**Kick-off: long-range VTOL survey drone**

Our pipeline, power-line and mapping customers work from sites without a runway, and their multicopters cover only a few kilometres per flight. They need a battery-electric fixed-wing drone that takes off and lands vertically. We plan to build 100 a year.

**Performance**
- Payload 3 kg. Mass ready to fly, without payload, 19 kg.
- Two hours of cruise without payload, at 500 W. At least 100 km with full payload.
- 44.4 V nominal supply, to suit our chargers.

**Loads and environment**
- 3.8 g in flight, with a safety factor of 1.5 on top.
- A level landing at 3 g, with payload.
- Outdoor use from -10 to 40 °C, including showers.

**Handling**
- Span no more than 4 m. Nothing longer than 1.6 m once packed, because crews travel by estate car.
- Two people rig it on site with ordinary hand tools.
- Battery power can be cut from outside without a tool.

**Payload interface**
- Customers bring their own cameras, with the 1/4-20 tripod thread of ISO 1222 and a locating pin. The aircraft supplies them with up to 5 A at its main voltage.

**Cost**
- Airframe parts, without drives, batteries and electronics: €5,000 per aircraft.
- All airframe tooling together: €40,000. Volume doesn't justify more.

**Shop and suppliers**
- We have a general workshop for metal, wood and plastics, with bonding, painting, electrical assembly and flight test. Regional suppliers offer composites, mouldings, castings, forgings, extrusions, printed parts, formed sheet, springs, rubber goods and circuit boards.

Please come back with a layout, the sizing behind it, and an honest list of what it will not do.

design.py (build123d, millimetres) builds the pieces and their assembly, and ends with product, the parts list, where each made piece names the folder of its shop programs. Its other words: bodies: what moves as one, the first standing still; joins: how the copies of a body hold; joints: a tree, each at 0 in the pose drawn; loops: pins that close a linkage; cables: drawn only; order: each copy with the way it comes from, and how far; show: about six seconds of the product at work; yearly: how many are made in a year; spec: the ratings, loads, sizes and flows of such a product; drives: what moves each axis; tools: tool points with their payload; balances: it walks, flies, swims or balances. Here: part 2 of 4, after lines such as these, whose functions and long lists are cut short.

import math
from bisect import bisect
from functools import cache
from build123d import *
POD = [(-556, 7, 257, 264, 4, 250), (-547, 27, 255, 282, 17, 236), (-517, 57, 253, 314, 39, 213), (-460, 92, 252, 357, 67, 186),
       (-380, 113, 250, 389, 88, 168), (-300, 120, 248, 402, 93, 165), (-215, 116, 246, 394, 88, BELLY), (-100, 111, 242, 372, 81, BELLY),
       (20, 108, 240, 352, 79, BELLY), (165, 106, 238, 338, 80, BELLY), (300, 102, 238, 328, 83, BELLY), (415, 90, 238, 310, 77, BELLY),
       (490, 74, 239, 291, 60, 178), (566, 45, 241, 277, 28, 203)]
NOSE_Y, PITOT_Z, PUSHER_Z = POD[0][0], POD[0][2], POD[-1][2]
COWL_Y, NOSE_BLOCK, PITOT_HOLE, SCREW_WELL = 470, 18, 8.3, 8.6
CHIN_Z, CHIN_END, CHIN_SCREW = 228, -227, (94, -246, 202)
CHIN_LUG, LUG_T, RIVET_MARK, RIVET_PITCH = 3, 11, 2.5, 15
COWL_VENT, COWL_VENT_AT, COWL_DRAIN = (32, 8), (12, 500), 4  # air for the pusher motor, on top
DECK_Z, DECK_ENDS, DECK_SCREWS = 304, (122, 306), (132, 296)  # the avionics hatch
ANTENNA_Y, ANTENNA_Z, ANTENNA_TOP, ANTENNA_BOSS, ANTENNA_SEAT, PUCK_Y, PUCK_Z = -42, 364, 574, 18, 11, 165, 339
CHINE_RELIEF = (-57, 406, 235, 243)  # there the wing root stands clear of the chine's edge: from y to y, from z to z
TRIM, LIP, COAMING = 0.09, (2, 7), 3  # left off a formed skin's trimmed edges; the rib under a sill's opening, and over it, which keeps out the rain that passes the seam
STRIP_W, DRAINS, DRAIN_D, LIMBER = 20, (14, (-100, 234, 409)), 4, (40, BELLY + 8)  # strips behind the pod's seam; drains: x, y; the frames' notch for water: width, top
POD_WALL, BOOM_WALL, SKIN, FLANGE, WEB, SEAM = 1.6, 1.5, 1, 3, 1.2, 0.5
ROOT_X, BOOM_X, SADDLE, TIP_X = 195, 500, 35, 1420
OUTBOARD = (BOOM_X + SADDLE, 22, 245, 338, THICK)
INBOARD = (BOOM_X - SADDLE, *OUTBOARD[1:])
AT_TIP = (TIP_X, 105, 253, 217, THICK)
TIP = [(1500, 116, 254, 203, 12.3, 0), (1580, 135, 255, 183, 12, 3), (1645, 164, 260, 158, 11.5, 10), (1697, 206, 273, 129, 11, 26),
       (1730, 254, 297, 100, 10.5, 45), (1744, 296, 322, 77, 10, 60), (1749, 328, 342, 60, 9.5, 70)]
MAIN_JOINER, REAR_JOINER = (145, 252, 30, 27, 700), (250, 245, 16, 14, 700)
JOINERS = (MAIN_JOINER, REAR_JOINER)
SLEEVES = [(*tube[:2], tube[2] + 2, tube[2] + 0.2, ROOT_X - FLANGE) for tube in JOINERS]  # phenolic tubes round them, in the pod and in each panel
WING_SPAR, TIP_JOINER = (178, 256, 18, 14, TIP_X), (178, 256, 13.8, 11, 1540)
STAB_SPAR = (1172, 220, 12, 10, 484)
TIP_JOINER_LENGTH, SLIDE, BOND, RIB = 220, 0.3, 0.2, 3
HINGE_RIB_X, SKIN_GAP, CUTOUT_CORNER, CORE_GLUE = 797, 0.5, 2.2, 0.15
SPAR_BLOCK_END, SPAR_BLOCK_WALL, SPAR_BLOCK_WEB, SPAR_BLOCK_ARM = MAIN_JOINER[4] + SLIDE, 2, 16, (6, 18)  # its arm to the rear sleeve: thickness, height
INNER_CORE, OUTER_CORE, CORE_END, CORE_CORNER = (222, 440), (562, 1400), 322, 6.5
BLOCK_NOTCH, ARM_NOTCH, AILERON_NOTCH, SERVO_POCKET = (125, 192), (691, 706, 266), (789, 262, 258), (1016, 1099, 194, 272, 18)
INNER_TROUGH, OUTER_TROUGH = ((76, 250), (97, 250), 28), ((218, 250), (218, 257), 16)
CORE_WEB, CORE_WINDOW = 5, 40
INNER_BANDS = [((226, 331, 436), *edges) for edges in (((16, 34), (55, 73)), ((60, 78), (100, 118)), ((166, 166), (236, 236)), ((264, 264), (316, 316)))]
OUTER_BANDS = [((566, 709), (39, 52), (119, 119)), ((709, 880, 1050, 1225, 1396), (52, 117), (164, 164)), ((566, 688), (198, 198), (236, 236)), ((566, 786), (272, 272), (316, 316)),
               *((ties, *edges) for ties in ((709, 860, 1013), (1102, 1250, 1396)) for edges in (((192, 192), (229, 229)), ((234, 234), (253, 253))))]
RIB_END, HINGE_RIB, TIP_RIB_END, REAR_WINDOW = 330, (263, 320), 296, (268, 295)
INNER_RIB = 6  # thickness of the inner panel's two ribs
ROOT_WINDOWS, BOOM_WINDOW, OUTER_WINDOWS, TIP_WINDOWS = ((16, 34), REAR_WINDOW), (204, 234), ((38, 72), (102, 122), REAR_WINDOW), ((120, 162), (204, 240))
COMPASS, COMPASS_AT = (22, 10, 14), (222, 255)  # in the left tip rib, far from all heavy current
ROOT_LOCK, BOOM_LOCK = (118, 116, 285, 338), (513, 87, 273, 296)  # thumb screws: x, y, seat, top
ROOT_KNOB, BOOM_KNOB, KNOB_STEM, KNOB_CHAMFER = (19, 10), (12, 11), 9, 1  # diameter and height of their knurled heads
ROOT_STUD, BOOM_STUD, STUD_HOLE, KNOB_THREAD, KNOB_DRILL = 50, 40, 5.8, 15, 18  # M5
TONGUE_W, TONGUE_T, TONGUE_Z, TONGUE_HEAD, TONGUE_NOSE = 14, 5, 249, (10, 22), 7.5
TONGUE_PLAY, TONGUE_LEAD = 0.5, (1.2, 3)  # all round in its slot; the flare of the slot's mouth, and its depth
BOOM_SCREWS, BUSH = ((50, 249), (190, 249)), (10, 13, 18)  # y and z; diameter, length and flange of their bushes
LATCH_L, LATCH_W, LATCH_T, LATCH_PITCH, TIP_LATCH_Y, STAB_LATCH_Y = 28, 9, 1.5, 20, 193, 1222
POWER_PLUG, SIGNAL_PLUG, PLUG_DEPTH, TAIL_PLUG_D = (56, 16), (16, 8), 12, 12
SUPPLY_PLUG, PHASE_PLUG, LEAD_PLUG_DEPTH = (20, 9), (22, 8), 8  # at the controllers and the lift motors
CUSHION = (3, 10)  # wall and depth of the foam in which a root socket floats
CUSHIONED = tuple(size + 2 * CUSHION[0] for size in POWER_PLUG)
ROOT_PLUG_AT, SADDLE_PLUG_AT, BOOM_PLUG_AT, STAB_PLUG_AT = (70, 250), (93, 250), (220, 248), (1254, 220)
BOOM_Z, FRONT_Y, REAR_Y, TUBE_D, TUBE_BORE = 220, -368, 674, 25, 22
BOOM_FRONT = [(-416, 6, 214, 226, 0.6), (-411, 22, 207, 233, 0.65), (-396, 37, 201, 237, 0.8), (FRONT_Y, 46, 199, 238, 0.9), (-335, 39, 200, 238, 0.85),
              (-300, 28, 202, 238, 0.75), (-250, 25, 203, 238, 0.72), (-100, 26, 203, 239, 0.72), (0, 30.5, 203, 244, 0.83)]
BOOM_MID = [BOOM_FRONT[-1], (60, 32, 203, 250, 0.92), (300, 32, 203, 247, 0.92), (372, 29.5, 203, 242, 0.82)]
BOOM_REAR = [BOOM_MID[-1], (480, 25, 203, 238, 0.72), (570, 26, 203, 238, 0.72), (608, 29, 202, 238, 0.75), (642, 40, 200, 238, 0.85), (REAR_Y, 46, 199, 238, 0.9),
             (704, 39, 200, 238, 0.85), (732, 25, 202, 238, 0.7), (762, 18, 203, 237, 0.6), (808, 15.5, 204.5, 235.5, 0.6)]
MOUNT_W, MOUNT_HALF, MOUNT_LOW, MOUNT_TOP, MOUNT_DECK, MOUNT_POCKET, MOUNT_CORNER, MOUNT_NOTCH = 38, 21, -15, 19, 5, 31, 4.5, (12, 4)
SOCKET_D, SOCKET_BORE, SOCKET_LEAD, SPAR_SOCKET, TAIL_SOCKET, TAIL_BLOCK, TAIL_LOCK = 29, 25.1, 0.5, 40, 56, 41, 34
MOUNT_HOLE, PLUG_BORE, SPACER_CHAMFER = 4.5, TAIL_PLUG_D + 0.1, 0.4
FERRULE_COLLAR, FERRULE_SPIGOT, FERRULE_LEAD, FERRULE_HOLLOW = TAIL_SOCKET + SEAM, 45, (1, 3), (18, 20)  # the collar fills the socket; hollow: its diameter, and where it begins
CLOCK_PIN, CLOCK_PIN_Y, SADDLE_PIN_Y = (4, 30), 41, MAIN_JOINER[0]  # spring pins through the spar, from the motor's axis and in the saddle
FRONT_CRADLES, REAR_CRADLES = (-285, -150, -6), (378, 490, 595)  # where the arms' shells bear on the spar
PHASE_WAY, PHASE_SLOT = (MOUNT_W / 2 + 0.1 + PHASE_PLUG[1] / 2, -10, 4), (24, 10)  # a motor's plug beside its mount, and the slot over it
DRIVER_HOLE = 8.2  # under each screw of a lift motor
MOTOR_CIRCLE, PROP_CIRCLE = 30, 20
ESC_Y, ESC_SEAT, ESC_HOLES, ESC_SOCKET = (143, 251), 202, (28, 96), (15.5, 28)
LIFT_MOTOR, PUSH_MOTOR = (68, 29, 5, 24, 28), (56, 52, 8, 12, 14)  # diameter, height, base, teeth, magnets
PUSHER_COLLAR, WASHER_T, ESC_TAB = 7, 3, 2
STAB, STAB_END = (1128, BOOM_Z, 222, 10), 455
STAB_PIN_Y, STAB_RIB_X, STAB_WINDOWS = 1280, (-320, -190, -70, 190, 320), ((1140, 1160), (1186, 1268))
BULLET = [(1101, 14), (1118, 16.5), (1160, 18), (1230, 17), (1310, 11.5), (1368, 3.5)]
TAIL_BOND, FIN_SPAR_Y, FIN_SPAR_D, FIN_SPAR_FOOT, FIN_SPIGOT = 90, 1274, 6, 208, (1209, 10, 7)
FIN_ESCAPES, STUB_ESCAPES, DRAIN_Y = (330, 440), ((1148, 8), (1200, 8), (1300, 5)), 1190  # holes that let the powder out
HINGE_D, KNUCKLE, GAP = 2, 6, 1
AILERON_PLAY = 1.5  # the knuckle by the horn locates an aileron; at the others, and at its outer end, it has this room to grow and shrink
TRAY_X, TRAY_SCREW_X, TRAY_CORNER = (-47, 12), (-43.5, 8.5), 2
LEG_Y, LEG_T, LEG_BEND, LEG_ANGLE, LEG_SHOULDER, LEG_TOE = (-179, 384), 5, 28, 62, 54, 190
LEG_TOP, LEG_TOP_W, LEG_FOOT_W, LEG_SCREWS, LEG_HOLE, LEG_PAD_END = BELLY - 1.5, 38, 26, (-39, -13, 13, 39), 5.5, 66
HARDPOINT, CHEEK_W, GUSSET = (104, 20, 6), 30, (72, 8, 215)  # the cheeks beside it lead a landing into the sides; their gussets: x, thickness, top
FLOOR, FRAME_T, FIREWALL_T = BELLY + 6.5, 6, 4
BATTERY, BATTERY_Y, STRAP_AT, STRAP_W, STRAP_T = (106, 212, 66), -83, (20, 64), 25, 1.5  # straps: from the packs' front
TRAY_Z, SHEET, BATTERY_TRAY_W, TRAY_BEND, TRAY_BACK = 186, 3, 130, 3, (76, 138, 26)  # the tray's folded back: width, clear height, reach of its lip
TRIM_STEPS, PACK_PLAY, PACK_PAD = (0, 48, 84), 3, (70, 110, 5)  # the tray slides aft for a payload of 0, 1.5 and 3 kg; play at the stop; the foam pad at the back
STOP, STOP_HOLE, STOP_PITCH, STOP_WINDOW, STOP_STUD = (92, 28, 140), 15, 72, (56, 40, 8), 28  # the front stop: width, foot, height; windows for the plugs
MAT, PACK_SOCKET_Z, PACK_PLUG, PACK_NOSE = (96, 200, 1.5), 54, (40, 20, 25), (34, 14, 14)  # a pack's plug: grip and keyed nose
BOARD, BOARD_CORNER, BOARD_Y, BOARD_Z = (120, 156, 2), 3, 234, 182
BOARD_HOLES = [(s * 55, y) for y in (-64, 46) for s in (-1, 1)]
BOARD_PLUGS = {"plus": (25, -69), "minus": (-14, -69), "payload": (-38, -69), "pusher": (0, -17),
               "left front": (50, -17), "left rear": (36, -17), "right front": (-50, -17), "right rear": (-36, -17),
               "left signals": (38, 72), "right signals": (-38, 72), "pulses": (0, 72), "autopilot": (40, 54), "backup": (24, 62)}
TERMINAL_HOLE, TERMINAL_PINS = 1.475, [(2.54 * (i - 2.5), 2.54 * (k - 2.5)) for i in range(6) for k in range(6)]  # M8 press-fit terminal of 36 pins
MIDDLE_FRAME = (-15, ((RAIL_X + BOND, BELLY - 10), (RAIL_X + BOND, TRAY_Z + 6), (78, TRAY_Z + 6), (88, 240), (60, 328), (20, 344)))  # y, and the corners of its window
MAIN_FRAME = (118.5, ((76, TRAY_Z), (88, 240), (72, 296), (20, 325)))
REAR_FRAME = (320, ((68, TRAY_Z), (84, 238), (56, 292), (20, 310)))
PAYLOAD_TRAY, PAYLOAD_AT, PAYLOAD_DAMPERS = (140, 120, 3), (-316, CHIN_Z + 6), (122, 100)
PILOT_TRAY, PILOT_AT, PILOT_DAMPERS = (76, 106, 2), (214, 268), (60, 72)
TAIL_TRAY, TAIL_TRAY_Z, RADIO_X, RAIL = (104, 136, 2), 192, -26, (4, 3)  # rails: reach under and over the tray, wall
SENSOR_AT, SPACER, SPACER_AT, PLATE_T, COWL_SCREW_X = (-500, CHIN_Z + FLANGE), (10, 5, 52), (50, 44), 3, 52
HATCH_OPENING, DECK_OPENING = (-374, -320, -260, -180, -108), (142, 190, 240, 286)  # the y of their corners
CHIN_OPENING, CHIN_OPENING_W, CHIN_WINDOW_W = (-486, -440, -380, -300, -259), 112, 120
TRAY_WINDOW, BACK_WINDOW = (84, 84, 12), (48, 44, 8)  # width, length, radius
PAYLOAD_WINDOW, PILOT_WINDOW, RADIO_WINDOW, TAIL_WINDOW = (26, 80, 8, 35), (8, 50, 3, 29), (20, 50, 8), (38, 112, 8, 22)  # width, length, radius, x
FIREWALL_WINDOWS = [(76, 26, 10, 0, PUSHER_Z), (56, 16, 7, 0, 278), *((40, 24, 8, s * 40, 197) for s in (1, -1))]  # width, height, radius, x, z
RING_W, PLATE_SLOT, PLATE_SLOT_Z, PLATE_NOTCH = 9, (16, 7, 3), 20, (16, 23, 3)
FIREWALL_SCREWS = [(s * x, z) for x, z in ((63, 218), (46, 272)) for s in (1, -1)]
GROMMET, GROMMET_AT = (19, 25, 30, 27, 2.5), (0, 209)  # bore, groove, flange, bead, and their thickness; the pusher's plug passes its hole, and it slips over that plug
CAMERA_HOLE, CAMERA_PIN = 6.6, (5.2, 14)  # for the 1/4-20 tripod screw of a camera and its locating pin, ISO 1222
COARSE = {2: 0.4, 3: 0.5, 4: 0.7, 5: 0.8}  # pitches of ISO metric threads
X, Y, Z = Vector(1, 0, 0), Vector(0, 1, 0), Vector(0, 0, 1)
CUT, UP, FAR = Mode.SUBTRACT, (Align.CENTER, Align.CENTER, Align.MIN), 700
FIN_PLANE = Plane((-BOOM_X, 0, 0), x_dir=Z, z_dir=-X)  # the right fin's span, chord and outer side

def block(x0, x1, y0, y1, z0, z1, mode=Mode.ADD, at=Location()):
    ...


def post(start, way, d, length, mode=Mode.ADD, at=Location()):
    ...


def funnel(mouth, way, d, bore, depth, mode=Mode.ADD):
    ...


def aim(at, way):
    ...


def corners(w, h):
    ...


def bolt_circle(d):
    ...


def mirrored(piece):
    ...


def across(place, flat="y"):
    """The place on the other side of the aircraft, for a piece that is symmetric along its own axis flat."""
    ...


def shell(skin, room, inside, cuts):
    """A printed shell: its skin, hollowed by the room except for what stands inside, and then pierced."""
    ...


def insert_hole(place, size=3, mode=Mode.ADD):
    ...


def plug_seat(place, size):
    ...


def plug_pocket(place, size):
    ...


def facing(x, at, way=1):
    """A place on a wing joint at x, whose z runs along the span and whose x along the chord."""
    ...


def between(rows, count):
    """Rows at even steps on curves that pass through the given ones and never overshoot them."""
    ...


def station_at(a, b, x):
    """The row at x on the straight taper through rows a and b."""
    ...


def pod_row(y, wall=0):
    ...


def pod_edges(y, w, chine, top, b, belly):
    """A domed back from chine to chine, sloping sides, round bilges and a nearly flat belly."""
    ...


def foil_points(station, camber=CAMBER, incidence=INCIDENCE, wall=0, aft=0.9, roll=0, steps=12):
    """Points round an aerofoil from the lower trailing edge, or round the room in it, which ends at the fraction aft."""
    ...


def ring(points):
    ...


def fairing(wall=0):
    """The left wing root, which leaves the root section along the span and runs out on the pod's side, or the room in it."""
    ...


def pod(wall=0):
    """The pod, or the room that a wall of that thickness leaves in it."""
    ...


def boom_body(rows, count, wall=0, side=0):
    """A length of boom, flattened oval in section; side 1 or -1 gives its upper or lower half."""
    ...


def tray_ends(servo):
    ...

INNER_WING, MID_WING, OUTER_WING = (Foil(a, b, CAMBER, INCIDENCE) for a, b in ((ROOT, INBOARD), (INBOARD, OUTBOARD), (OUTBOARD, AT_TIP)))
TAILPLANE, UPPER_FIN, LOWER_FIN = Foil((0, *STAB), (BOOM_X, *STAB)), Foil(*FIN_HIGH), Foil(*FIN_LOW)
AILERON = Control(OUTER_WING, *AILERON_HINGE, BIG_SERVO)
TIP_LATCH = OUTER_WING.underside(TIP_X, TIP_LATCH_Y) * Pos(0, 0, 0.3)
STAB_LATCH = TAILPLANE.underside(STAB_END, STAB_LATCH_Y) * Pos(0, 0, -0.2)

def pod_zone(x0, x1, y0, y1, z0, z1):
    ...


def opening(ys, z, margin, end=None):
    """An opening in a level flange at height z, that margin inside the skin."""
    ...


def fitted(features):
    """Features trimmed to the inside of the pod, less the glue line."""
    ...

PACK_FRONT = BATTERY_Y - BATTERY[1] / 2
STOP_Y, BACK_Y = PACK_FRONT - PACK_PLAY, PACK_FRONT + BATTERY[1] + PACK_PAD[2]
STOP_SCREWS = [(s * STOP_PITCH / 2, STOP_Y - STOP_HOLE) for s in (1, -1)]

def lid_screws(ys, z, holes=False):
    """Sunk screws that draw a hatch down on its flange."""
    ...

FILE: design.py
@cache
def make_chin_pad_left():
    """The seat of a sunk screw, behind the chin cover's skin."""
    x, y, z = CHIN_SCREW
    with BuildPart() as pad:
        block(x - CHIN_LUG, FAR, y - 12, y + 12, z - 11, z + 11)
    with BuildPart() as piece:
        add(fitted(pad))
        post((x - CHIN_LUG, y, z), X, 4.5, CHIN_LUG, CUT)
        post(CHIN_SCREW, X, SCREW_WELL, 30, CUT)
    return piece.part


def make_chin_pad_right():
    return mirrored(make_chin_pad_left())


def sleeve(tube, x0, x1, keel=WEB):
    """A printed sleeve for a carbon tube, on a web from skin to skin."""
    y, z, d = tube[:3]
    post((x0, y, z), X, d + SLIDE + 2 * WEB, x1 - x0)
    if keel:
        block(x0, x1, y - keel / 2, y + keel / 2, z - 40, z + 40)


def bore(tube, x0, x1, play=SLIDE):
    post((x0, *tube[:2]), X, tube[2] + play, x1 - x0)


def tongue_slot(y, x0, x1, wall=0):
    more = TONGUE_PLAY + wall
    block(x0, x1, y - TONGUE_W / 2 - more, y + TONGUE_W / 2 + more, TONGUE_Z - more, TONGUE_Z + TONGUE_T + more)


def tongue_mouth(y, x):
    """The flared mouth of a tongue's slot, in the face at x."""
    flare, depth = TONGUE_LEAD
    ends = [Plane(facing(x - back, (y, TONGUE_Z + TONGUE_T / 2))) for back in (-0.1, depth)]
    add(Solid.make_loft([Wire.make_rect(TONGUE_W + 2 * more, TONGUE_T + 2 * more, end) for end, more in zip(ends, (TONGUE_PLAY + flare, TONGUE_PLAY - 0.1))]))


def deck_opening():
    return opening(DECK_OPENING, DECK_Z, 8)


@cache
def make_wing_root_left():
    """The blended stub of the wing, bonded to the pod's side and round the two sleeves."""
    (lock_x, lock_y, seat, _), plug = ROOT_LOCK, facing(ROOT_X, ROOT_PLUG_AT, -1)
    with BuildPart() as skin:
        add(fairing())
        with Locations((lock_x, lock_y, seat - 19)):
            Cone(7, 6, 19, align=UP)
    with BuildPart() as inside:
        for tube in SLEEVES:
            sleeve(tube, 0, ROOT_X, 2)
        tongue_slot(lock_y, 0, ROOT_X, 2)
        post((lock_x, lock_y, TONGUE_Z), Z, 12, 50)
        plug_seat(plug, CUSHIONED)
    with BuildPart() as cuts:
        for tube in SLEEVES:
            bore(tube, 0, tube[4], BOND)
        for tube in JOINERS:
            bore(tube, 0, FAR)
        tongue_slot(lock_y, lock_x - TONGUE_NOSE - 1, FAR)
        tongue_mouth(lock_y, ROOT_X)
        post((lock_x, lock_y, TONGUE_Z - 5), Z, STUD_HOLE, 60)
        block(-CUSHIONED[0] / 2, CUSHIONED[0] / 2, -CUSHIONED[1] / 2, CUSHIONED[1] / 2, -1, PLUG_DEPTH, at=plug)
        plug_pocket(plug, POWER_PLUG)
    with BuildPart() as piece:
        add(shell(skin.part, fairing(POD_WALL), inside, cuts))
        add(pod(-BOND), mode=CUT)
        add(pod(-SEAM) & pod_zone(0, FAR, *CHINE_RELIEF), mode=CUT)
    return piece.part


def make_wing_root_right():
    return mirrored(make_wing_root_left())


def make_socket_cushion():
    """The root socket floats in it, so that the joiners carry the wing and the contacts nothing."""
    with BuildPart() as piece:
        with BuildSketch():
            Rectangle(*CUSHIONED)
            Rectangle(*POWER_PLUG, mode=CUT)
        extrude(amount=CUSHION[1])
    return piece.part


def make_avionics_hatch():
    front, rear = DECK_ENDS[0] + SEAM, DECK_ENDS[1] - SEAM
    with BuildPart() as inside:
        block(-FAR, FAR, -FAR, FAR, 0, DECK_Z + 2)
        extrude(offset(deck_opening(), LIP[0] + SEAM, mode=Mode.PRIVATE), 9, both=True, mode=CUT)
        block(-FAR, FAR, -FAR, front + POD_WALL, 0, FAR)
        block(-FAR, FAR, rear - POD_WALL, FAR, 0, FAR)
        lid_screws(DECK_SCREWS, DECK_Z)
        post((0, PUCK_Y, PUCK_Z), -Z, 44, 8)
    with BuildPart() as skin:
        add(pod() & pod_zone(-FAR, FAR, front, rear, DECK_Z, FAR))
        post((0, PUCK_Y, PUCK_Z), -Z, 46, 6)
    with BuildPart() as cuts:
        lid_screws(DECK_SCREWS, DECK_Z, holes=True)
        post((0, PUCK_Y, PUCK_Z), Z, 47, 9)
        post((0, PUCK_Y, PUCK_Z + 1), -Z, 10, 12)
    return shell(skin.part, pod(POD_WALL), inside, cuts)


def make_cowl():
    with BuildPart() as inside:
        block(-FAR, FAR, POD[-1][0] - 2, FAR, 0, FAR)
        for s in (1, -1):
            block(s * (COWL_SCREW_X - 5), s * FAR, 0, COWL_Y + FLANGE, PUSHER_Z - 9, PUSHER_Z + 9)
    with BuildPart() as cuts:
        post((0, COWL_Y + 20, PUSHER_Z), Y, PUSH_MOTOR[0] + 7, 100)
        for s in (1, -1):
            post((s * COWL_SCREW_X, COWL_Y - 1, PUSHER_Z), Y, 3.4, 6)
            post((s * COWL_SCREW_X, COWL_Y + FLANGE, PUSHER_Z), Y, 6.5, 100)
        with BuildSketch(Plane.XY.offset(PUSHER_Z)):
            with Locations(*[(s * COWL_VENT_AT[0], COWL_VENT_AT[1]) for s in (1, -1)]):
                SlotOverall(*COWL_VENT, rotation=90)
        extrude(amount=100)
        post((0, COWL_Y + 2 * COWL_DRAIN, PUSHER_Z), -Z, COWL_DRAIN, 100)
    return shell(pod() & pod_zone(-FAR, FAR, COWL_Y, FAR, 0, FAR), pod(POD_WALL) & pod_zone(-FAR, FAR, COWL_Y - 5, FAR, 0, FAR), inside, cuts)


def pod_outline(y):
    """The outline of a frame in the pod at y, flat, in lines and arcs."""
    flat = lambda p: (p.X, p.Z)
    with BuildSketch() as sketch:
        with BuildLine():
            for edge, arcs in zip(pod_edges(*pod_row(y, POD_WALL + 0.12)), (8, 0, 2, 0, 0, 2, 0)):
                if not arcs:
                    Line(flat(edge @ 0), flat(edge @ 1))
                for k in range(arcs):
                    ThreePointArc(*[flat(edge @ ((k + t) / arcs)) for t in (0, 0.5, 1)])
        make_face()
    return sketch.sketch


def frame(y, half):
    with BuildPart() as piece:
        with BuildSketch():
            add(pod_outline(y + FRAME_T / 2))
            with BuildSketch(mode=CUT) as hole:
                Polygon(*half, *[(-x, z) for x, z in half[::-1]], align=None)
                fillet(hole.vertices(), 3.5)
            with Locations((0, LIMBER[1])):
                RectangleRounded(LIMBER[0], 20, 3, align=(Align.CENTER, Align.MAX), mode=CUT)
        extrude(amount=FRAME_T, dir=Z)
    return piece.part


def make_chin_frame():
    with BuildPart() as piece:
        with BuildSketch():
            add(pod_outline(CHIN_END + FRAME_T))
            with Locations((0, CHIN_Z)):
                Rectangle(FAR, FAR, align=(Align.CENTER, Align.MIN), mode=CUT)
            with Locations((0, (TRAY_Z + CHIN_Z - 8) / 2)):
                RectangleRounded(CHIN_WINDOW_W, CHIN_Z - 8 - TRAY_Z, 10, mode=CUT)
        extrude(amount=FRAME_T, dir=Z)
    return piece.part


def make_middle_frame():
    return frame(*MIDDLE_FRAME)


def make_main_frame():
    return frame(*MAIN_FRAME)


def make_rear_frame():
    return frame(*REAR_FRAME)


FIREWALL_TAPS = [(4, x, PUSHER_Z + z) for x, z in corners(*SPACER_AT)] + [(3, s * COWL_SCREW_X, PUSHER_Z) for s in (-1, 1)]


def make_firewall():
    with BuildPart() as piece:
        with BuildSketch():
            add(pod_outline(COWL_Y))
            for *size, x, z in FIREWALL_WINDOWS:
                with Locations((x, z)):
                    RectangleRounded(*size, mode=CUT)
            with Locations(GROMMET_AT):
                Circle(GROMMET[1] / 2, mode=CUT)
            with Locations(*FIREWALL_SCREWS):
                Circle(1.9, mode=CUT)
            for d, x, y in FIREWALL_TAPS:
                with Locations((x, y)):
                    Circle(d / 2, mode=CUT)
        extrude(amount=FIREWALL_T, dir=Z)
    return piece.part


def plate(w, h, t, radius, holes=(), windows=()):
    """A flat piece about its middle, with holes (d, x, y) and rounded windows (w, h, radius, x, y)."""
    with BuildPart() as piece:
        with BuildSketch():
            RectangleRounded(w, h, radius)
            for d, x, y in holes:
                with Locations((x, y)):
                    Circle(d / 2, mode=CUT)
            for a, b, r, x, y in windows:
                with Locations((x, y)):
                    RectangleRounded(a, b, r, mode=CUT)
        extrude(amount=t)
    return piece.part


def twin(w, h, radius, x):
    return [(w, h, radius, s * x, 0) for s in (-1, 1)]


BATTERY_TRAY_TAPS = [(5, x, y) for x, y in STOP_SCREWS]
HARDPOINT_TAPS = [(5, x, 0) for x in LEG_SCREWS]
STRAP_Y, TRAY_FRONT, TRAY_REAR = [PACK_FRONT + y for y in STRAP_AT], STOP_Y - STOP[1], BACK_Y - TRAY_BEND - 6
BACK_WINDOWS, STOP_WINDOWS = [SHEET + (k + 0.5) * BATTERY[2] for k in (0, 1)], [PACK_SOCKET_Z - 8 + k * (BATTERY[2] + MAT[2]) for k in (0, 1)]


def battery_tray_floor():
    """The flat of the tray, up to the root of its back."""
    with BuildSketch() as sketch:
        with Locations((0, (TRAY_FRONT + TRAY_REAR) / 2)):
            RectangleRounded(BATTERY_TRAY_W, TRAY_REAR - TRAY_FRONT, 4)
        with Locations((0, BATTERY_Y - 50), (0, BATTERY_Y + 46)):
            RectangleRounded(*TRAY_WINDOW, mode=CUT)
        with Locations(*[(s * (BATTERY[0] / 2 + STRAP_T), y) for s in (-1, 1) for y in STRAP_Y]):
            RectangleRounded(2 * STRAP_T + 0.4, STRAP_W + 1, 0.5, mode=CUT)
        with Locations(*STOP_SCREWS):
            Circle(BATTERY_TRAY_TAPS[0][0] / 2, mode=CUT)
    return sketch.sketch


def folded(points, width):
    """A strip of sheet along a line of y and z, which is the middle of its thickness."""
    with BuildPart() as piece:
        with BuildSketch(Plane.YZ):
            with BuildLine():
                FilletPolyline(*points, radius=TRAY_BEND + SHEET / 2)
            trace(line_width=SHEET)
        extrude(amount=width / 2, both=True)
    return piece.part


def make_battery_tray():
    """A sled, loaded and strapped at the front of its rails, under the hatch. Its back stops both packs, and its lip keeps them down."""
    (width, high, lip), mid = TRAY_BACK, SHEET / 2
    with BuildPart() as piece:
        extrude(battery_tray_floor(), SHEET)
        add(folded([(TRAY_REAR - 1, mid), (BACK_Y + mid, mid), (BACK_Y + mid, SHEET + high + mid), (BACK_Y - lip, SHEET + high + mid)], width))
        with BuildSketch(Plane.XZ.offset(-BACK_Y)):
            with Locations(*[(0, z) for z in BACK_WINDOWS]):
                RectangleRounded(*BACK_WINDOW)
        extrude(amount=-SHEET, mode=CUT)
    return piece.part


def make_back_pad():
    """It takes up the packs' tolerance, and cushions them against the tray's back."""
    return plate(*PACK_PAD, 5)


def make_battery_stop():
    """An angle as high as both packs, whose upright face, y = 0, looks at them; its foot runs to +y."""
    (width, foot, high), mid = STOP, SHEET / 2
    with BuildPart() as piece:
        add(folded([(foot, mid), (mid, mid), (mid, high)], width))
        for s in (-1, 1):
            post((s * STOP_PITCH / 2, STOP_HOLE, 0), Z, LEG_HOLE, SHEET, CUT)
        with BuildSketch(Plane.XZ):
            with Locations(*[(0, z) for z in STOP_WINDOWS]):
                RectangleRounded(*STOP_WINDOW)
        extrude(amount=-SHEET, mode=CUT)
    return piece.part


def make_payload_tray():
    return plate(*PAYLOAD_TRAY, 9, [(3.4, x, y) for x, y in corners(*PAYLOAD_DAMPERS)] + [(CAMERA_HOLE, 0, 0), (CAMERA_PIN[0], 0, -CAMERA_PIN[1])], twin(*PAYLOAD_WINDOW))


def make_avionics_tray():
    return plate(*PILOT_TRAY, 8, [(3.4, x, y) for x, y in corners(*PILOT_DAMPERS)], twin(*PILOT_WINDOW))


def make_tail_tray():
    return plate(*TAIL_TRAY, 6, windows=[(*RADIO_WINDOW, RADIO_X, 0), (*TAIL_WINDOW, 0)])


def make_motor_plate():
    """The motor's leads are laid into the notch in its lower edge."""
    holes, (width, height) = [(4.5, x, y) for x, y in corners(*SPACER_AT) + bolt_circle(MOTOR_CIRCLE)], (pitch + 12 for pitch in SPACER_AT)
    return plate(width, height, PLATE_T, 6, holes + [(14, 0, 0)], [(*PLATE_SLOT, 0, -PLATE_SLOT_Z), (*PLATE_NOTCH, 0, height / 2)])


def make_propeller_washer():
    with BuildPart() as piece:
        Cylinder(15, WASHER_T, align=UP)
        with Locations(*bolt_circle(PROP_CIRCLE)):
            Hole(1.7)
    return piece.part


def make_hardpoint():
    return plate(*HARDPOINT, 4, HARDPOINT_TAPS)


def make_spacer():
    outside, inside, length = SPACER
    with BuildPart() as piece:
        Cylinder(outside / 2, length, align=UP)
        chamfer(piece.edges().filter_by(GeomType.CIRCLE), SPACER_CHAMFER)
        Cylinder(inside / 2, length, align=UP, mode=CUT)
    return piece.part


def make_power_board():
    pins = [(TERMINAL_HOLE, x + dx, y + dy) for x, y in (BOARD_PLUGS["plus"], BOARD_PLUGS["minus"]) for dx, dy in TERMINAL_PINS]
    return plate(*BOARD, BOARD_CORNER, [(3.2, x, y) for x, y in BOARD_HOLES] + pins)


LEG_TURN = math.radians(LEG_ANGLE)
LEG_LENGTH = (LEG_TOP - LEG_T - 2 * (LEG_BEND + LEG_T / 2) * (1 - math.cos(LEG_TURN))) / math.sin(LEG_TURN)
LEG_FOOT = LEG_TOE - LEG_SHOULDER - 2 * (LEG_BEND + LEG_T / 2) * math.sin(LEG_TURN) - LEG_LENGTH * math.cos(LEG_TURN)


def make_leg_arch():
    middle = LEG_BEND + LEG_T / 2
    with BuildPart() as piece:
        with BuildSketch(Plane.XZ):
            with BuildLine() as path:
                top = Line((0, LEG_TOP - LEG_T / 2), (LEG_SHOULDER, LEG_TOP - LEG_T / 2))
                shoulder = JernArc(top @ 1, top % 1, middle, -LEG_ANGLE)
                leg = PolarLine(shoulder @ 1, LEG_LENGTH, -LEG_ANGLE)
                ankle = JernArc(leg @ 1, leg % 1, middle, LEG_ANGLE)
                PolarLine(ankle @ 1, LEG_FOOT, 0)
            trace(line_width=LEG_T)
        extrude(amount=LEG_TOP_W / 2, both=True)
        start, way = leg @ 0, leg % 0
        with BuildSketch(Plane((start.X, 0, start.Y), x_dir=(way.X, 0, way.Y), z_dir=(-way.Y, 0, way.X))):
            Polygon((0, LEG_TOP_W / 2), (LEG_LENGTH, LEG_FOOT_W / 2), (LEG_LENGTH + 60, LEG_FOOT_W / 2), (LEG_LENGTH + 60, LEG_TOP_W), (0, LEG_TOP_W), align=None)
            mirror(about=Plane.XZ)
        extrude(amount=40, both=True, mode=CUT)
        mirror(about=Plane.YZ)
        for _, x, y in HARDPOINT_TAPS:
            post((x, y, LEG_TOP), -Z, LEG_HOLE, LEG_T, CUT)
    return piece.part


# ================================================================ wing
# Ribs, webs, tongues and bosses under the skins
def lightening(foil, x, spans, plane=Plane.XY):
    """Windows in a rib at x, one for each span of y, which leave a rim of 5."""
    with BuildSketch(plane) as sketch:
        for y0, y1 in spans:
            top, bottom = min(foil.point(x, y, 1).Z for y in (y0 + 3, y1 - 3)) - 5, max(foil.point(x, y, -1).Z for y in (y0 + 3, y1 - 3)) + 5
            with Locations(((y0 + y1) / 2, (top + bottom) / 2)):
                RectangleRounded(y1 - y0, top - bottom, min(top - bottom, y1 - y0) / 2.5)
    return sketch.sketch


def printed_rib(foil, x, spans, thickness=WEB):
    block(x, x + thickness, -FAR, 2 * FAR, -FAR, FAR)
    extrude(lightening(foil, x, spans, Plane.YZ.offset(x)), 3, both=True, mode=CUT)


def plywood_rib(foil, x, end, spans, tubes, slots=(), holes=(), start=0, thickness=RIB):
    """A rib from x outward that reaches from its nose, or y = start, aft to y = end; its y and z lie along X and Y."""
    station = station_at(foil.a, foil.b, x + thickness)
    points = [(p.Y, p.Z) for p in foil_points(station, *foil.shape, SKIN + CORE_GLUE, (end - station[1]) / station[3], steps=24)]
    with BuildPart() as piece:
        with BuildSketch():
            with BuildLine():
                for k in range(0, len(points) - 1, 2):
                    ThreePointArc(*points[k:k + 3])
                Line(points[-1], points[0])
            make_face()
            if spans:
                add(lightening(foil, x, spans), mode=CUT)
            if start:
                Rectangle(2 * start, 2 * FAR, mode=CUT)
            for y, z, d in [(*t[:2], t[2] + BOND) for t in tubes] + list(holes):
                with Locations((y, z)):
                    Circle(d / 2, mode=CUT)
            for y, z, w, h in slots:
                with Locations((y, z)):
                    Rectangle(w + BOND, h + BOND, mode=CUT)
        extrude(amount=thickness, dir=Z)
    return piece.part


def tongue_hole(lock):
    return lock[1], TONGUE_Z + TONGUE_T / 2, TONGUE_W, TONGUE_T


def pin_hole(x):
    return *tuple(AILERON.hinge(x + RIB / 2))[1:], HINGE_D + SLIDE


def make_root_rib():
    return plywood_rib(INNER_WING, ROOT_X, RIB_END, ROOT_WINDOWS, SLEEVES, [(*ROOT_PLUG_AT, *POWER_PLUG), tongue_hole(ROOT_LOCK)], thickness=INNER_RIB)


def make_boom_rib():
    return plywood_rib(INNER_WING, INBOARD[0] - INNER_RIB, RIB_END, [REAR_WINDOW], SLEEVES, [(*SADDLE_PLUG_AT, *POWER_PLUG)], [(y, z, BUSH[0] + BOND) for y, z in BOOM_SCREWS],
                       thickness=INNER_RIB)


def make_outer_rib():
    return plywood_rib(OUTER_WING, OUTBOARD[0], RIB_END, OUTER_WINDOWS, [*SLEEVES, WING_SPAR], [(*BOOM_PLUG_AT, *SIGNAL_PLUG), tongue_hole(BOOM_LOCK)])


def make_hinge_rib():
    """It closes the wing beside the aileron, and is the stop for its pin."""
    return plywood_rib(OUTER_WING, HINGE_RIB_X, HINGE_RIB[1], (), [], start=HINGE_RIB[0])


def make_tip_rib():
    return plywood_rib(OUTER_WING, TIP_X - RIB, TIP_RIB_END, TIP_WINDOWS[:1], [WING_SPAR], [(*COMPASS_AT, *COMPASS[:2])], [pin_hole(TIP_X - RIB)])


@cache
def make_spar_block_left():
    """It is bonded round the main sleeve and the spar over their whole overlap, and leads the panel's bending moment from the one into the other.

    At 3.8 g and a safety factor of 1.5 the moment is 215 N m, a couple of 1330 N on its two ends, and 7 MPa in the wall under the sleeve."""
    (main, rear), (thick, high), x0 = SLEEVES, SPAR_BLOCK_ARM, OUTBOARD[0] + RIB
    outside = lambda tube: tube[2] / 2 + SPAR_BLOCK_WALL
    with BuildPart() as piece:
        with BuildSketch(Plane.YZ.offset(x0)):
            for tube in (main, WING_SPAR):
                with Locations(tube[:2]):
                    Circle(outside(tube))
            with BuildLine():
                Line(main[:2], WING_SPAR[:2])
            trace(line_width=SPAR_BLOCK_WEB)
        extrude(amount=SPAR_BLOCK_END + RIB - x0, dir=X)
        arm = SPAR_BLOCK_END + RIB - thick
        block(arm, arm + thick, WING_SPAR[0], rear[0], OUTER_TROUGH[0][1] - high / 2, OUTER_TROUGH[0][1] + high / 2)
        post((arm - 2, *rear[:2]), X, 2 * outside(rear), thick + 2)
        post((arm, *OUTER_TROUGH[0]), X, high / 2, thick, CUT)  # for the cables
        add(OUTER_WING.solid(OUTBOARD[0], HINGE_RIB_X, SKIN + CORE_GLUE), mode=Mode.INTERSECT)
        with BuildPart(mode=CUT):
            bore(WING_SPAR, x0, FAR + x0, BOND)
            for tube in SLEEVES:  # blind: their floors stop the joiners
                bore(tube, x0, SPAR_BLOCK_END, BOND)
            for y, z, d, *_ in (main, WING_SPAR):
                funnel((x0, y, z), X, d + BOND + 1, d, 0.6)
    return piece.part


def make_spar_block_right():
    return mirrored(make_spar_block_left())


class Core:
    """A panel's foam core, to which both skins are bonded: its solid nose backs their seam, and its webs keep them from buckling.

    At 3.8 g the upper skin carries 5 MPa, and between webs 40 apart it bears 7. The core is built lying on its underside.
    Tubes and cables lie in troughs from above; the servo has a pocket from below."""

    def __init__(self, foil, ends, rear_edge, bands, troughs, pocket=None):
        self.foil, self.ends, self.rear_edge, self.bands, self.pocket = foil, ends, rear_edge, bands, pocket
        a, b = (foil.point(x, WING_SPAR[0] + 20, -1) + Z * (SKIN + CORE_GLUE) for x in ends)
        self.plane = Plane((a.X, 0, a.Z), x_dir=b - a, z_dir=(b - a).cross(Y))
        self.troughs = [(self.plane.to_local_coords(Vector(p)), self.plane.to_local_coords(Vector(q)), d) for p, q, d in troughs]

    def sections(self):
        """The room between the skins, a little beyond each end."""
        x0, x1 = self.ends
        return [ring([self.plane.to_local_coords(p) for p in self.foil.points(x, SKIN + CORE_GLUE, 0.93)]) for x in (x0 - 10, x1 + 10)]

    def plan(self):
        """Its outline from above, but for the nose."""
        x0, x1 = self.ends
        points = [(x0, -10), (x1, -10), *self.rear_edge]
        with BuildSketch() as sketch:
            Polygon(*[(x - x0, y) for x, y in points], align=None)
            turns = zip(points, points[1:], points[2:])
            hollow = [b for a, b, c in turns if (Vector(b) - Vector(a)).cross(Vector(c) - Vector(b)).Z < 0]
            if hollow:
                fillet([sketch.vertices().sort_by_distance((x - x0, y, 0))[0] for x, y in hollow], CORE_CORNER)
        return sketch.sketch

    def windows(self):
        """The corners of each window: front and rear at its inner end, rear and front at its outer end."""
        for ties, front, rear in self.bands:
            for a, b in zip(ties, ties[1:]):
                ends = [station_at((ties[0], front[0], rear[0]), (ties[-1], front[1], rear[1]), x) for x in (a + CORE_WEB / 2, b - CORE_WEB / 2)]
                count = math.ceil(round(ends[0][2] - ends[0][1] + CORE_WEB) / (CORE_WINDOW + CORE_WEB))
                for k in range(count):
                    inner, outer = ([(x - self.ends[0], y0 + (k + side) * (y1 - y0 + CORE_WEB) / count - side * CORE_WEB) for side in (0, 1)] for x, y0, y1 in ends)
                    yield [*inner, *outer[::-1]]

    def window_plan(self):
        with BuildSketch() as sketch:
            for window in self.windows():
                Polygon(*window[::-1], align=None)
            fillet(sketch.vertices(), CORE_CORNER)
        return sketch.sketch

    def pocket_plan(self):
        x0, x1, y0, y1, _ = self.pocket
        with BuildSketch() as sketch:
            with Locations(((x0 + x1) / 2 - self.ends[0], (y0 + y1) / 2)):
                RectangleRounded(x1 - x0, y1 - y0, CORE_CORNER)
        return sketch.sketch

    def solid(self):
        with BuildPart() as piece:
            add(Solid.make_loft(self.sections(), True))
            extrude(self.plan(), 60, both=True, mode=Mode.INTERSECT)
            extrude(self.window_plan(), 60, both=True, mode=CUT)
            for a, b, d in self.troughs:
                with BuildSketch(Plane(a, x_dir=Z.cross(b - a), z_dir=b - a)) as section:
                    with Locations((0, d)):
                        SlotCenterToCenter(2 * d, d, rotation=90)
                extrude(section.sketch, (b - a).length, mode=CUT)
            if self.pocket:
                extrude(self.pocket_plan(), self.pocket[4], both=True, mode=CUT)
        return piece.part


def along_span(tube, x0, x1):
    return (x0, *tube[:2]), (x1, *tube[:2]), tube[2] + 2 * CORE_GLUE


def cable_trough(trough, ends):
    return (ends[0] - 10, *trough[0]), (ends[1] + 10, *trough[1]), trough[2]


INNER_FOAM = Core(INNER_WING, INNER_CORE, [(x, CORE_END) for x in INNER_CORE[::-1]], INNER_BANDS,
                  [*(along_span(tube, ROOT_X, INBOARD[0]) for tube in SLEEVES), cable_trough(INNER_TROUGH, INNER_CORE)])
OUTER_FOAM = Core(OUTER_WING, OUTER_CORE,
                  [(OUTER_CORE[1], AILERON_NOTCH[2]), AILERON_NOTCH[:2], (AILERON_NOTCH[0], CORE_END), (OUTER_CORE[0], CORE_END), (OUTER_CORE[0], BLOCK_NOTCH[1]),
                   (ARM_NOTCH[0], BLOCK_NOTCH[1]), (ARM_NOTCH[0], ARM_NOTCH[2]), ARM_NOTCH[1:], (ARM_NOTCH[1], BLOCK_NOTCH[0]), (OUTER_CORE[0], BLOCK_NOTCH[0])], OUTER_BANDS,
                  [along_span(WING_SPAR, ARM_NOTCH[0] + 6, TIP_X), along_span(SLEEVES[1], OUTBOARD[0], ARM_NOTCH[0] + 6), cable_trough(OUTER_TROUGH, OUTER_CORE)], SERVO_POCKET)


@cache
def make_inner_core_left():
    return INNER_FOAM.solid()


@cache
def make_outer_core_left():
    return OUTER_FOAM.solid()


def make_inner_core_right():
    return mirrored(make_inner_core_left())


def make_outer_core_right():
    return mirrored(make_outer_core_left())

def make_boom_bush():
    """It holds the insert of a boom screw, and its flange bears on the back of the rib."""
    d, length, flange = BUSH
    with BuildPart() as piece:
        post((0, 0, 0), -Z, d, length)
        post((0, 0, -INNER_RIB), -Z, flange, 3)
        insert_hole(Location(), 4, CUT)
    return piece.part


def cutouts(side):
    """The openings in an outer skin, on its chord plane: for the aileron, and below for servo tray and latch."""
    flat = lambda p: tuple(OUTER_WING.chord_plane.to_local_coords(p))[:2]
    edge = [AILERON.hinge(x) - Y * (0.42 * AILERON.nose(x) + 2) for x in (AILERON.x0 - GAP, AILERON.x1 + GAP)]
    y0, y1 = tray_ends(AILERON.servo)
    with BuildSketch() as sketch:
        Polygon(*[flat(p) for p in (*edge, edge[1] + Y * 100, edge[0] + Y * 100)], align=None)
        if side < 0:
            Polygon(*[flat((AILERON.tray * Pos(x, y, 0)).position) for x, y in (
                (TRAY_X[0] - SEAM, y0 - SEAM), (TRAY_X[1] + SEAM, y0 - SEAM), (TRAY_X[1] + SEAM, y1 + SEAM), (TRAY_X[0] - SEAM, y1 + SEAM))], align=None)
        fillet(sketch.vertices(), CUTOUT_CORNER)
        if side < 0:
            with Locations(flat((TIP_LATCH * Pos(-LATCH_PITCH / 2, 0, 0)).position)):
                Circle(4.3)
    return sketch.sketch


@cache
def wing_skin(foil, side):
    """The upper (1) or lower (-1) skin of a panel, about its chord plane."""
    x0, x1 = foil.a[0], foil.b[0]
    with BuildPart() as piece:
        add(foil.chord_plane.to_local_coords(foil.solid(x0 - 2, x1 + 2)))
        block(SKIN_GAP, x1 - x0 - SKIN_GAP, -FAR, FAR, side * TRIM, side * FAR, Mode.INTERSECT)
        add(foil.core(side, x0 - 5, x1 + 5), mode=CUT)
        if foil is OUTER_WING:
            extrude(cutouts(side), 50, both=True, mode=CUT)
    return piece.part


def make_inner_upper_skin_left():
    return wing_skin(INNER_WING, 1)


def make_inner_lower_skin_left():
    return wing_skin(INNER_WING, -1)


def make_outer_upper_skin_left():
    return wing_skin(OUTER_WING, 1)


def make_outer_lower_skin_left():
    return wing_skin(OUTER_WING, -1)


def make_inner_upper_skin_right():
    return mirrored(wing_skin(INNER_WING, 1))


def make_inner_lower_skin_right():
    return mirrored(wing_skin(INNER_WING, -1))


def make_outer_upper_skin_right():
    return mirrored(wing_skin(OUTER_WING, 1))


def make_outer_lower_skin_right():
    return mirrored(wing_skin(OUTER_WING, -1))


def in_wing(features):
    """Features trimmed to the inside of the outer panel, less the glue line."""
    return features.part & OUTER_WING.solid(AILERON.x0, TIP_X - RIB, SKIN + 0.1)


@cache
def make_rear_web_left():
    """The channel that closes the wing ahead of the aileron, with the knuckles of its hinge."""
    with BuildPart() as channel:
        add(AILERON.cove(3.2))
        block(AILERON.x0, AILERON.x1, 0, FAR, 0, FAR, Mode.INTERSECT)
    with BuildPart() as piece:
        add(in_wing(channel))
        with BuildPart(mode=CUT):
            AILERON.hinge_cuts()
    return piece.part


@cache
def make_servo_frame_left():
    with BuildPart() as rim:
        AILERON.bay_frame(7)
    with BuildPart() as piece:
        add(in_wing(rim))
        with BuildPart(mode=CUT):
            AILERON.bay_cuts()
    return piece.part


def make_latch_boss():
    """It comes through the lower skin, level with its outside, and is bonded by its flange."""
    with BuildPart() as piece:
        post((0, 0, 0), -Z, 8, 8.5)
        post((0, 0, -SKIN - 0.45), -Z, 13, 2)
        insert_hole(Location(), mode=CUT)
    return piece.part


def latch_boss(place, side):
    post((side * LATCH_PITCH / 2, 0, 2), -Z, 8, 10, at=place)


def latch_seat(place, side):
    block(-LATCH_L / 2 - 1, LATCH_L / 2 + 1, -LATCH_W / 2 - 1, LATCH_W / 2 + 1, 0, 3, at=place)
    insert_hole(place * Pos(side * LATCH_PITCH / 2, 0, 0))


TIP_LIE = [Rot(0, 0, -11 * s) * Rot(0, 12 * s, 0) * Rot(-1, 0, 0) for s in (1, -1)]  # the tips are built lying flat, as they are printed


@cache
def make_wing_tip_left():
    rows = between([(*AT_TIP, 0), *TIP], 14)
    skin = Solid.make_loft([ring(foil_points(r, roll=r[5])) for r in rows])
    room = Solid.make_loft([ring(foil_points(r, wall=SKIN + r[5] / 100, aft=0.9, roll=r[5])) for r in rows[:-3]])
    with BuildPart() as inside:
        printed_rib(OUTER_WING, TIP_X - 1, TIP_WINDOWS, 2.6)
        sleeve(TIP_JOINER, TIP_X, TIP_JOINER[4] + 2)
        latch_boss(TIP_LATCH, 1)
        post(AILERON.hinge(TIP_X), X, 8, 10)
    with BuildPart() as cuts:
        bore(TIP_JOINER, 0, TIP_JOINER[4], BOND)
        latch_seat(TIP_LATCH, 1)
        extrude(lightening(OUTER_WING, TIP_X - 1, TIP_WINDOWS, Plane.YZ.offset(TIP_X)), 1, both=True)
        post(AILERON.hinge(TIP_X - 1), AILERON.axis, HINGE_D + SLIDE, 9)  # the hinge pin's end sets the tip's incidence
    with BuildPart() as piece:
        add(TIP_LIE[0] * shell(skin, room, inside, cuts))
    return piece.part


@cache
def make_aileron_left():
    return AILERON.surface(AILERON.x0, AILERON.x1 + GAP - AILERON_PLAY, play=AILERON_PLAY)


def make_rear_web_right():
    return mirrored(make_rear_web_left())


def make_servo_frame_right():
    return mirrored(make_servo_frame_left())


def make_wing_tip_right():
    return mirrored(make_wing_tip_left())


def make_aileron_right():
    return mirrored(make_aileron_left())


TONGUE_TAPS = [(5, 0, 0)]


def tongue(reach, rib):
    """A strip from its tapped eye, at the origin, through the rib that lies reach away; its head bears on the rib's back."""
    with BuildPart() as piece:
        with BuildSketch() as sketch:
            with Locations((-TONGUE_NOSE, 0)):
                Rectangle(TONGUE_NOSE + reach + rib, TONGUE_W, align=(Align.MIN, Align.CENTER))
            with Locations((reach + rib, 0)):
                Rectangle(*TONGUE_HEAD, align=(Align.MIN, Align.CENTER))
            fillet(sketch.vertices().group_by(Axis.X)[0], 5)
            fillet(sketch.vertices().group_by(Axis.X)[-1], 3)
            Circle(TONGUE_TAPS[0][0] / 2, mode=CUT)
        extrude(amount=TONGUE_T)
    return piece.part


def make_root_tongue():
    return tongue(ROOT_X - ROOT_LOCK[0], INNER_RIB)


def make_outer_tongue():
    return tongue(OUTBOARD[0] - BOOM_LOCK[0], RIB)


def turned(profile, bore=0):
    with BuildPart() as piece:
        with BuildSketch(Plane.XZ):
            Polygon(*dict.fromkeys([(bore / 2, profile[0][1]), *profile, (bore / 2, profile[-1][1])]), align=None)
        revolve(axis=Axis.Z)
    return piece.part


def knob_profile(lock, head):
    """Radius and z of a thumb screw's knob, from its top to its seat on z = 0."""
    high, r, c = lock[3] - lock[2], head[0] / 2, KNOB_CHAMFER
    return [(r - c, high), (r, high - c), (r, high - head[1] + c), (r - c, high - head[1]), (KNOB_STEM / 2, high - head[1]), (KNOB_STEM / 2, 0.4), (KNOB_STEM / 2 - 0.4, 0)]


def knob(lock, head):
    with BuildPart() as piece:
        add(turned(knob_profile(lock, head)))
        post((0, 0, 0), Z, 5, KNOB_THREAD, CUT)
        post((0, 0, 0), Z, 5 - COARSE[5], KNOB_DRILL, CUT)
    return piece.part


def make_root_knob():
    return knob(ROOT_LOCK, ROOT_KNOB)


def make_boom_knob():
    return knob(BOOM_LOCK, BOOM_KNOB)


def make_latch():
    return plate(LATCH_L, LATCH_W, LATCH_T, 3, [(3.4, s * LATCH_PITCH / 2, 0) for s in (-1, 1)])


# ================================================================ booms
ESC_LEADS = [(x, y + dy) for y in ESC_Y for x, dy in corners(2 * ESC_SOCKET[0], 2 * ESC_SOCKET[1])]
LIFT_SCREWS = bolt_circle(MOTOR_CIRCLE)


@cache
def make_boom_saddle_left():
    (y0, *_), (y1, *_), x0, x1 = BOOM_MID[0], BOOM_MID[-1], INBOARD[0], OUTBOARD[0]
    (lock_x, lock_y, seat, _), plug, middle = BOOM_LOCK, facing(x1, BOOM_PLUG_AT, -1), Pos(BOOM_X, 0, 0)
    pad = (BOOM_X - 20, BOOM_X + 20, ESC_Y[0] - 54, ESC_Y[1] + 54)
    with BuildPart() as skin:
        add(middle * boom_body(BOOM_MID, 10))
        add(MID_WING.solid(x0, x1))
        block(*pad, ESC_SEAT, ESC_SEAT + 6)
        post((lock_x, lock_y, seat), -Z, 11, 12)
    room = (middle * boom_body(BOOM_MID, 10, BOOM_WALL)).fuse(MID_WING.solid(x0 + FLANGE, x1 - 2, WEB, 0.92))
    with BuildPart() as inside:
        for a, b in ((y0 - 1, y0 + 5), (y1 - 5, y1 + 1)):
            block(0, FAR, a, b, 0, FAR)
        block(*pad, 0, ESC_SEAT + 2.8)
        for tube in JOINERS:
            sleeve(tube, x0, x1, 0)
            block(BOOM_X - 8, BOOM_X + 8, tube[0] - 2, tube[0] + 2, 0, tube[1])
        tongue_slot(lock_y, lock_x - TONGUE_NOSE - 3, x1, 2)
        plug_seat(facing(x0 - 1, SADDLE_PLUG_AT), POWER_PLUG)
        plug_seat(facing(x0, SADDLE_PLUG_AT), POWER_PLUG)
        post((BOOM_X, SADDLE_PIN_Y, ESC_SEAT), Z, 12, MAIN_JOINER[1] - ESC_SEAT)
        post((lock_x, lock_y, TONGUE_Z), Z, 11, 30)
        plug_seat(plug * Pos(0, 0, -2), SIGNAL_PLUG)
        plug_seat(plug, SIGNAL_PLUG)
        for y in ESC_Y:
            for u, v in corners(*ESC_HOLES):
                post((BOOM_X + u, y + v, ESC_SEAT), Z, 8, 8)
    with BuildPart() as cuts:
        post((BOOM_X, y0 - 1, BOOM_Z), Y, TUBE_D + BOND, FAR)
        for y in (y0 - 1, y1 - 9):
            for s in (-1, 1):
                block(BOOM_X + s * 14.5, BOOM_X + s * 22, y, y + 10, BOOM_Z - 8, BOOM_Z + 8)
        for tube in JOINERS:
            bore(tube, 0, FAR)
        tongue_slot(lock_y, lock_x - TONGUE_NOSE - 1, FAR)
        tongue_mouth(lock_y, x1)
        plug_pocket(facing(x0, SADDLE_PLUG_AT), POWER_PLUG)
        post((BOOM_X, SADDLE_PIN_Y, ESC_SEAT - 1), Z, CLOCK_PIN[0], CLOCK_PIN[1] + 3)
        post((lock_x, lock_y, TONGUE_Z - 5), Z, STUD_HOLE, 40)
        plug_pocket(plug, SIGNAL_PLUG)
        extrude(lightening(MID_WING, x0, [BOOM_WINDOW], Plane.YZ.offset(x0)), FLANGE + 1, both=True)
        for y, z in BOOM_SCREWS:
            post((x0 - 1, y, z), X, 4.5, 6)
            post((x1 + 1, y, z), -X, 9, 5)
        for y in ESC_Y:
            for u, v in corners(*ESC_HOLES):
                insert_hole(Pos(BOOM_X + u, y + v, ESC_SEAT) * Rot(180, 0, 0))
        for x, y in ESC_LEADS:
            block(BOOM_X + x - 5, BOOM_X + x + 5, y - 12, y + 12, ESC_SEAT - 1, ESC_SEAT + LEAD_PLUG_DEPTH + 1)
    return shell(skin.part, room, inside, cuts)


def make_boom_saddle_right():
    return mirrored(make_boom_saddle_left())


def boom_half(rows, side, motor_y, cradles, window=False):
    """The upper or lower shell of a boom's front or rear arm, about the boom's middle plane. The motor's screws are reached through four holes, or one square window."""
    # The halves meet in a bonded seam
    rear, top = motor_y > 0, BOOM_Z + MOUNT_TOP
    y0, y1 = rows[0][0], rows[-1][0]
    open_rows = [(y0 - 1, *rows[0][1:]) if rear else rows[1], *rows[1 if rear else 2:-1], (y1 + 1, *rows[-1][1:])]
    with BuildPart() as inside:
        for y in cradles:
            block(-9, 9, y - 4, y + 4, 0, FAR)
        if rear:
            block(-FAR, FAR, y1 - 14, FAR + y1, 0, FAR)
    with BuildPart() as cuts:
        post((0, motor_y, BOOM_Z), -Y if rear else Y, TUBE_D + BOND, FAR)
        if rear:
            post((0, motor_y, BOOM_Z), Y, TUBE_D + SLIDE, FAR)
        if side > 0:
            block(-MOUNT_W / 2 - BOND, MOUNT_W / 2 + BOND, motor_y - MOUNT_HALF - BOND, motor_y + (TAIL_BLOCK if rear else MOUNT_HALF) + BOND, BOOM_Z - 1, top + 1)
            for s in (-1, 1):
                with BuildSketch(Plane.XY.offset(BOOM_Z + 5)) as slot:
                    with Locations((s * PHASE_WAY[0], motor_y + PHASE_WAY[1] * (1 if rear else -1))):
                        RectangleRounded(*PHASE_SLOT, 1, rotation=90)
                extrude(slot.sketch, 20)
        else:
            with BuildSketch(Plane.XY.offset(BOOM_Z - 30)):
                with Locations((0, motor_y)):
                    if window:
                        RectangleRounded(*[2 * LIFT_SCREWS[-1][0] + DRIVER_HOLE] * 2, DRIVER_HOLE / 2)
                    else:
                        with Locations(*LIFT_SCREWS):
                            Circle(DRIVER_HOLE / 2)
            extrude(amount=20)
            if rear:
                post((0, motor_y + TAIL_LOCK, BOOM_Z - 30), Z, 8.4, 20)
    return shell(boom_body(rows, 28, side=side), boom_body(open_rows, 28, BOOM_WALL, side), inside, cuts)


def make_front_arm_top():
    return boom_half(BOOM_FRONT, 1, FRONT_Y, FRONT_CRADLES)


def make_front_arm_bottom_left():
    return boom_half(BOOM_FRONT, -1, FRONT_Y, FRONT_CRADLES)


def make_front_arm_bottom_right():
    return boom_half(BOOM_FRONT, -1, FRONT_Y, FRONT_CRADLES, window=True)


def make_rear_arm_top():
    return boom_half(BOOM_REAR, 1, REAR_Y, REAR_CRADLES)


def make_rear_arm_bottom_left():
    return boom_half(BOOM_REAR, -1, REAR_Y, REAR_CRADLES, window=True)


def make_rear_arm_bottom_right():
    return boom_half(BOOM_REAR, -1, REAR_Y, REAR_CRADLES)


# Inside the pads
def motor_mount(way, tail):
    """A block under the motor, with a socket for the boom's spar toward way along y, and one for the tail tube behind."""
    with BuildPart() as piece:
        block(-MOUNT_W / 2, MOUNT_W / 2, -MOUNT_HALF, TAIL_BLOCK if tail else MOUNT_HALF, MOUNT_LOW, MOUNT_TOP)
        for side, length in [(way, SPAR_SOCKET)] + [(1, TAIL_SOCKET)] * tail:
            post((0, side * MOUNT_HALF, 0), Y * side, SOCKET_D, length)
            post((0, side * MOUNT_HALF, 0), Y * side, SOCKET_BORE, length, CUT)
            with Locations(aim((0, side * (MOUNT_HALF + length - SOCKET_LEAD), 0), Y * side)):
                Cone(SOCKET_BORE / 2, SOCKET_BORE / 2 + SOCKET_LEAD, SOCKET_LEAD, align=UP, mode=CUT)
        with BuildSketch(Plane.XY.offset(MOUNT_LOW)):
            RectangleRounded(MOUNT_POCKET, MOUNT_POCKET, MOUNT_CORNER)
        extrude(amount=MOUNT_TOP - MOUNT_DECK - MOUNT_LOW, mode=CUT)
        block(-MOUNT_W, MOUNT_W, -MOUNT_NOTCH[0] / 2, MOUNT_NOTCH[0] / 2, MOUNT_LOW, MOUNT_NOTCH[1], CUT)
        for x, y in LIFT_SCREWS:
            post((x, y, 0), Z, MOUNT_HOLE, MOUNT_TOP, CUT)
        post((0, way * CLOCK_PIN_Y, MOUNT_LOW), Z, CLOCK_PIN[0], MOUNT_TOP - MOUNT_LOW, CUT)
        if tail:
            post((0, 0, 0), Y, PLUG_BORE, MOUNT_HALF, CUT)
            post((0, TAIL_LOCK, 0), -Z, MOUNT_HOLE, 20, CUT)
    return piece.part


def make_front_motor_mount():
    return motor_mount(1, False)


def make_rear_motor_mount():
    return motor_mount(-1, True)


FERRULE = [(TUBE_D / 2 - FERRULE_LEAD[0], 0), (TUBE_D / 2, FERRULE_LEAD[1]), (TUBE_D / 2, FERRULE_COLLAR), (TUBE_BORE / 2 - 0.1, FERRULE_COLLAR),
           (TUBE_BORE / 2 - 0.1, FERRULE_COLLAR + FERRULE_SPIGOT - 0.6), (TUBE_BORE / 2 - 0.7, FERRULE_COLLAR + FERRULE_SPIGOT)]


def make_tail_ferrule():
    """Only its turned collar enters the mount; the tail tube is bonded over the spigot."""
    with BuildPart() as piece:
        add(turned(FERRULE, PLUG_BORE))
        post((0, 0, FERRULE_HOLLOW[1]), Z, FERRULE_HOLLOW[0], FERRULE[-1][1], CUT)
        post((0, 0, TAIL_LOCK - MOUNT_HALF), X, 4, TUBE_D, CUT)
    return piece.part


# ================================================================ tail
STAB_PIN = (STAB_PIN_Y, BOOM_Z, 4)


def bullet(gap=0):
    with BuildPart() as piece:
        with BuildSketch(Plane.XY.offset(BOOM_Z)):
            with BuildLine():
                side = Spline(*[(-BOOM_X + r + gap, y) for y, r in BULLET])
                Polyline(side @ 1, (-BOOM_X, BULLET[-1][0]), (-BOOM_X, BULLET[0][0]), side @ 0)
            make_face()
        revolve(axis=Axis((-BOOM_X, 0, BOOM_Z), Y))
    return piece.part.rotate(Axis((-BOOM_X, 0, BOOM_Z), Y), 135)


@cache
def make_tail_fairing_right():
    """The body on the tail tube's end, with the stub of the stabiliser."""
    plug, latch, socket_end = facing(-STAB_END, STAB_PLUG_AT, -1), across(STAB_LATCH), BULLET[0][0] + TAIL_BOND
    with BuildPart() as skin:
        add(bullet())
        add(TAILPLANE.solid(-BOOM_X + 2, -STAB_END))
    with BuildPart() as room:
        add(TAILPLANE.solid(-BOOM_X + 19, -STAB_END - 2, SKIN, 0.85))
        post((-BOOM_X, socket_end + 2, BOOM_Z), Y, 27, 68)
        post((-BOOM_X, STAB_PLUG_AT[0], BOOM_Z), X, 8, 22)
    with BuildPart() as inside:
        sleeve(STAB_SPAR, -BOOM_X, -STAB_END)
        sleeve(STAB_PIN, -BOOM_X, -STAB_END)
        plug_seat(plug * Pos(0, 0, -2), SIGNAL_PLUG)
        plug_seat(plug, SIGNAL_PLUG)
        latch_boss(latch, 1)
    with BuildPart() as cuts:
        post((-BOOM_X, FIN_SPAR_Y, FIN_SPAR_FOOT), Z, FIN_SPAR_D + BOND, FAR)
        post((-BOOM_X, FIN_SPIGOT[0], 0), Z, FIN_SPIGOT[1] + SLIDE, FAR)
        post((-BOOM_X, socket_end, BOOM_Z), -Y, TUBE_D + BOND, TAIL_BOND + 1)
        post((-BOOM_X, socket_end, BOOM_Z), Y, TUBE_BORE - 4, 3)
        bore(STAB_SPAR, -STAB_SPAR[4] - SEAM, 0)
        bore(STAB_PIN, -STAB_END - 13, 0)
        plug_pocket(plug, SIGNAL_PLUG)
        latch_seat(latch, 1)
        for y, d in STUB_ESCAPES:
            post((-STAB_END - 3, y, BOOM_Z), X, d, 4)
    return shell(skin.part, room.part, inside, cuts)


def make_tail_fairing_left():
    return mirrored(make_tail_fairing_right())


def fin(foil, way, end, inside, cuts):
    """A fin whose root sits on the fairing, with a hollow spigot for the cable; its features lie along the span."""
    place, (y, outside, hole) = FIN_PLANE.location, FIN_SPIGOT
    ends = sorted((BOOM_Z + way * 5, end))
    room = sorted((BOOM_Z + way * 20, end - way * 2))
    with BuildPart() as piece:
        add(place * shell(foil.solid(*ends), foil.solid(*room, SKIN, 0.8), inside, cuts))
        add(bullet(0.1), mode=CUT)
        post((-BOOM_X, y, BOOM_Z + way * 13), Z * way, outside, 6)
        post((-BOOM_X, y, BOOM_Z), Z * way, hole, 22, CUT)
    return piece.part
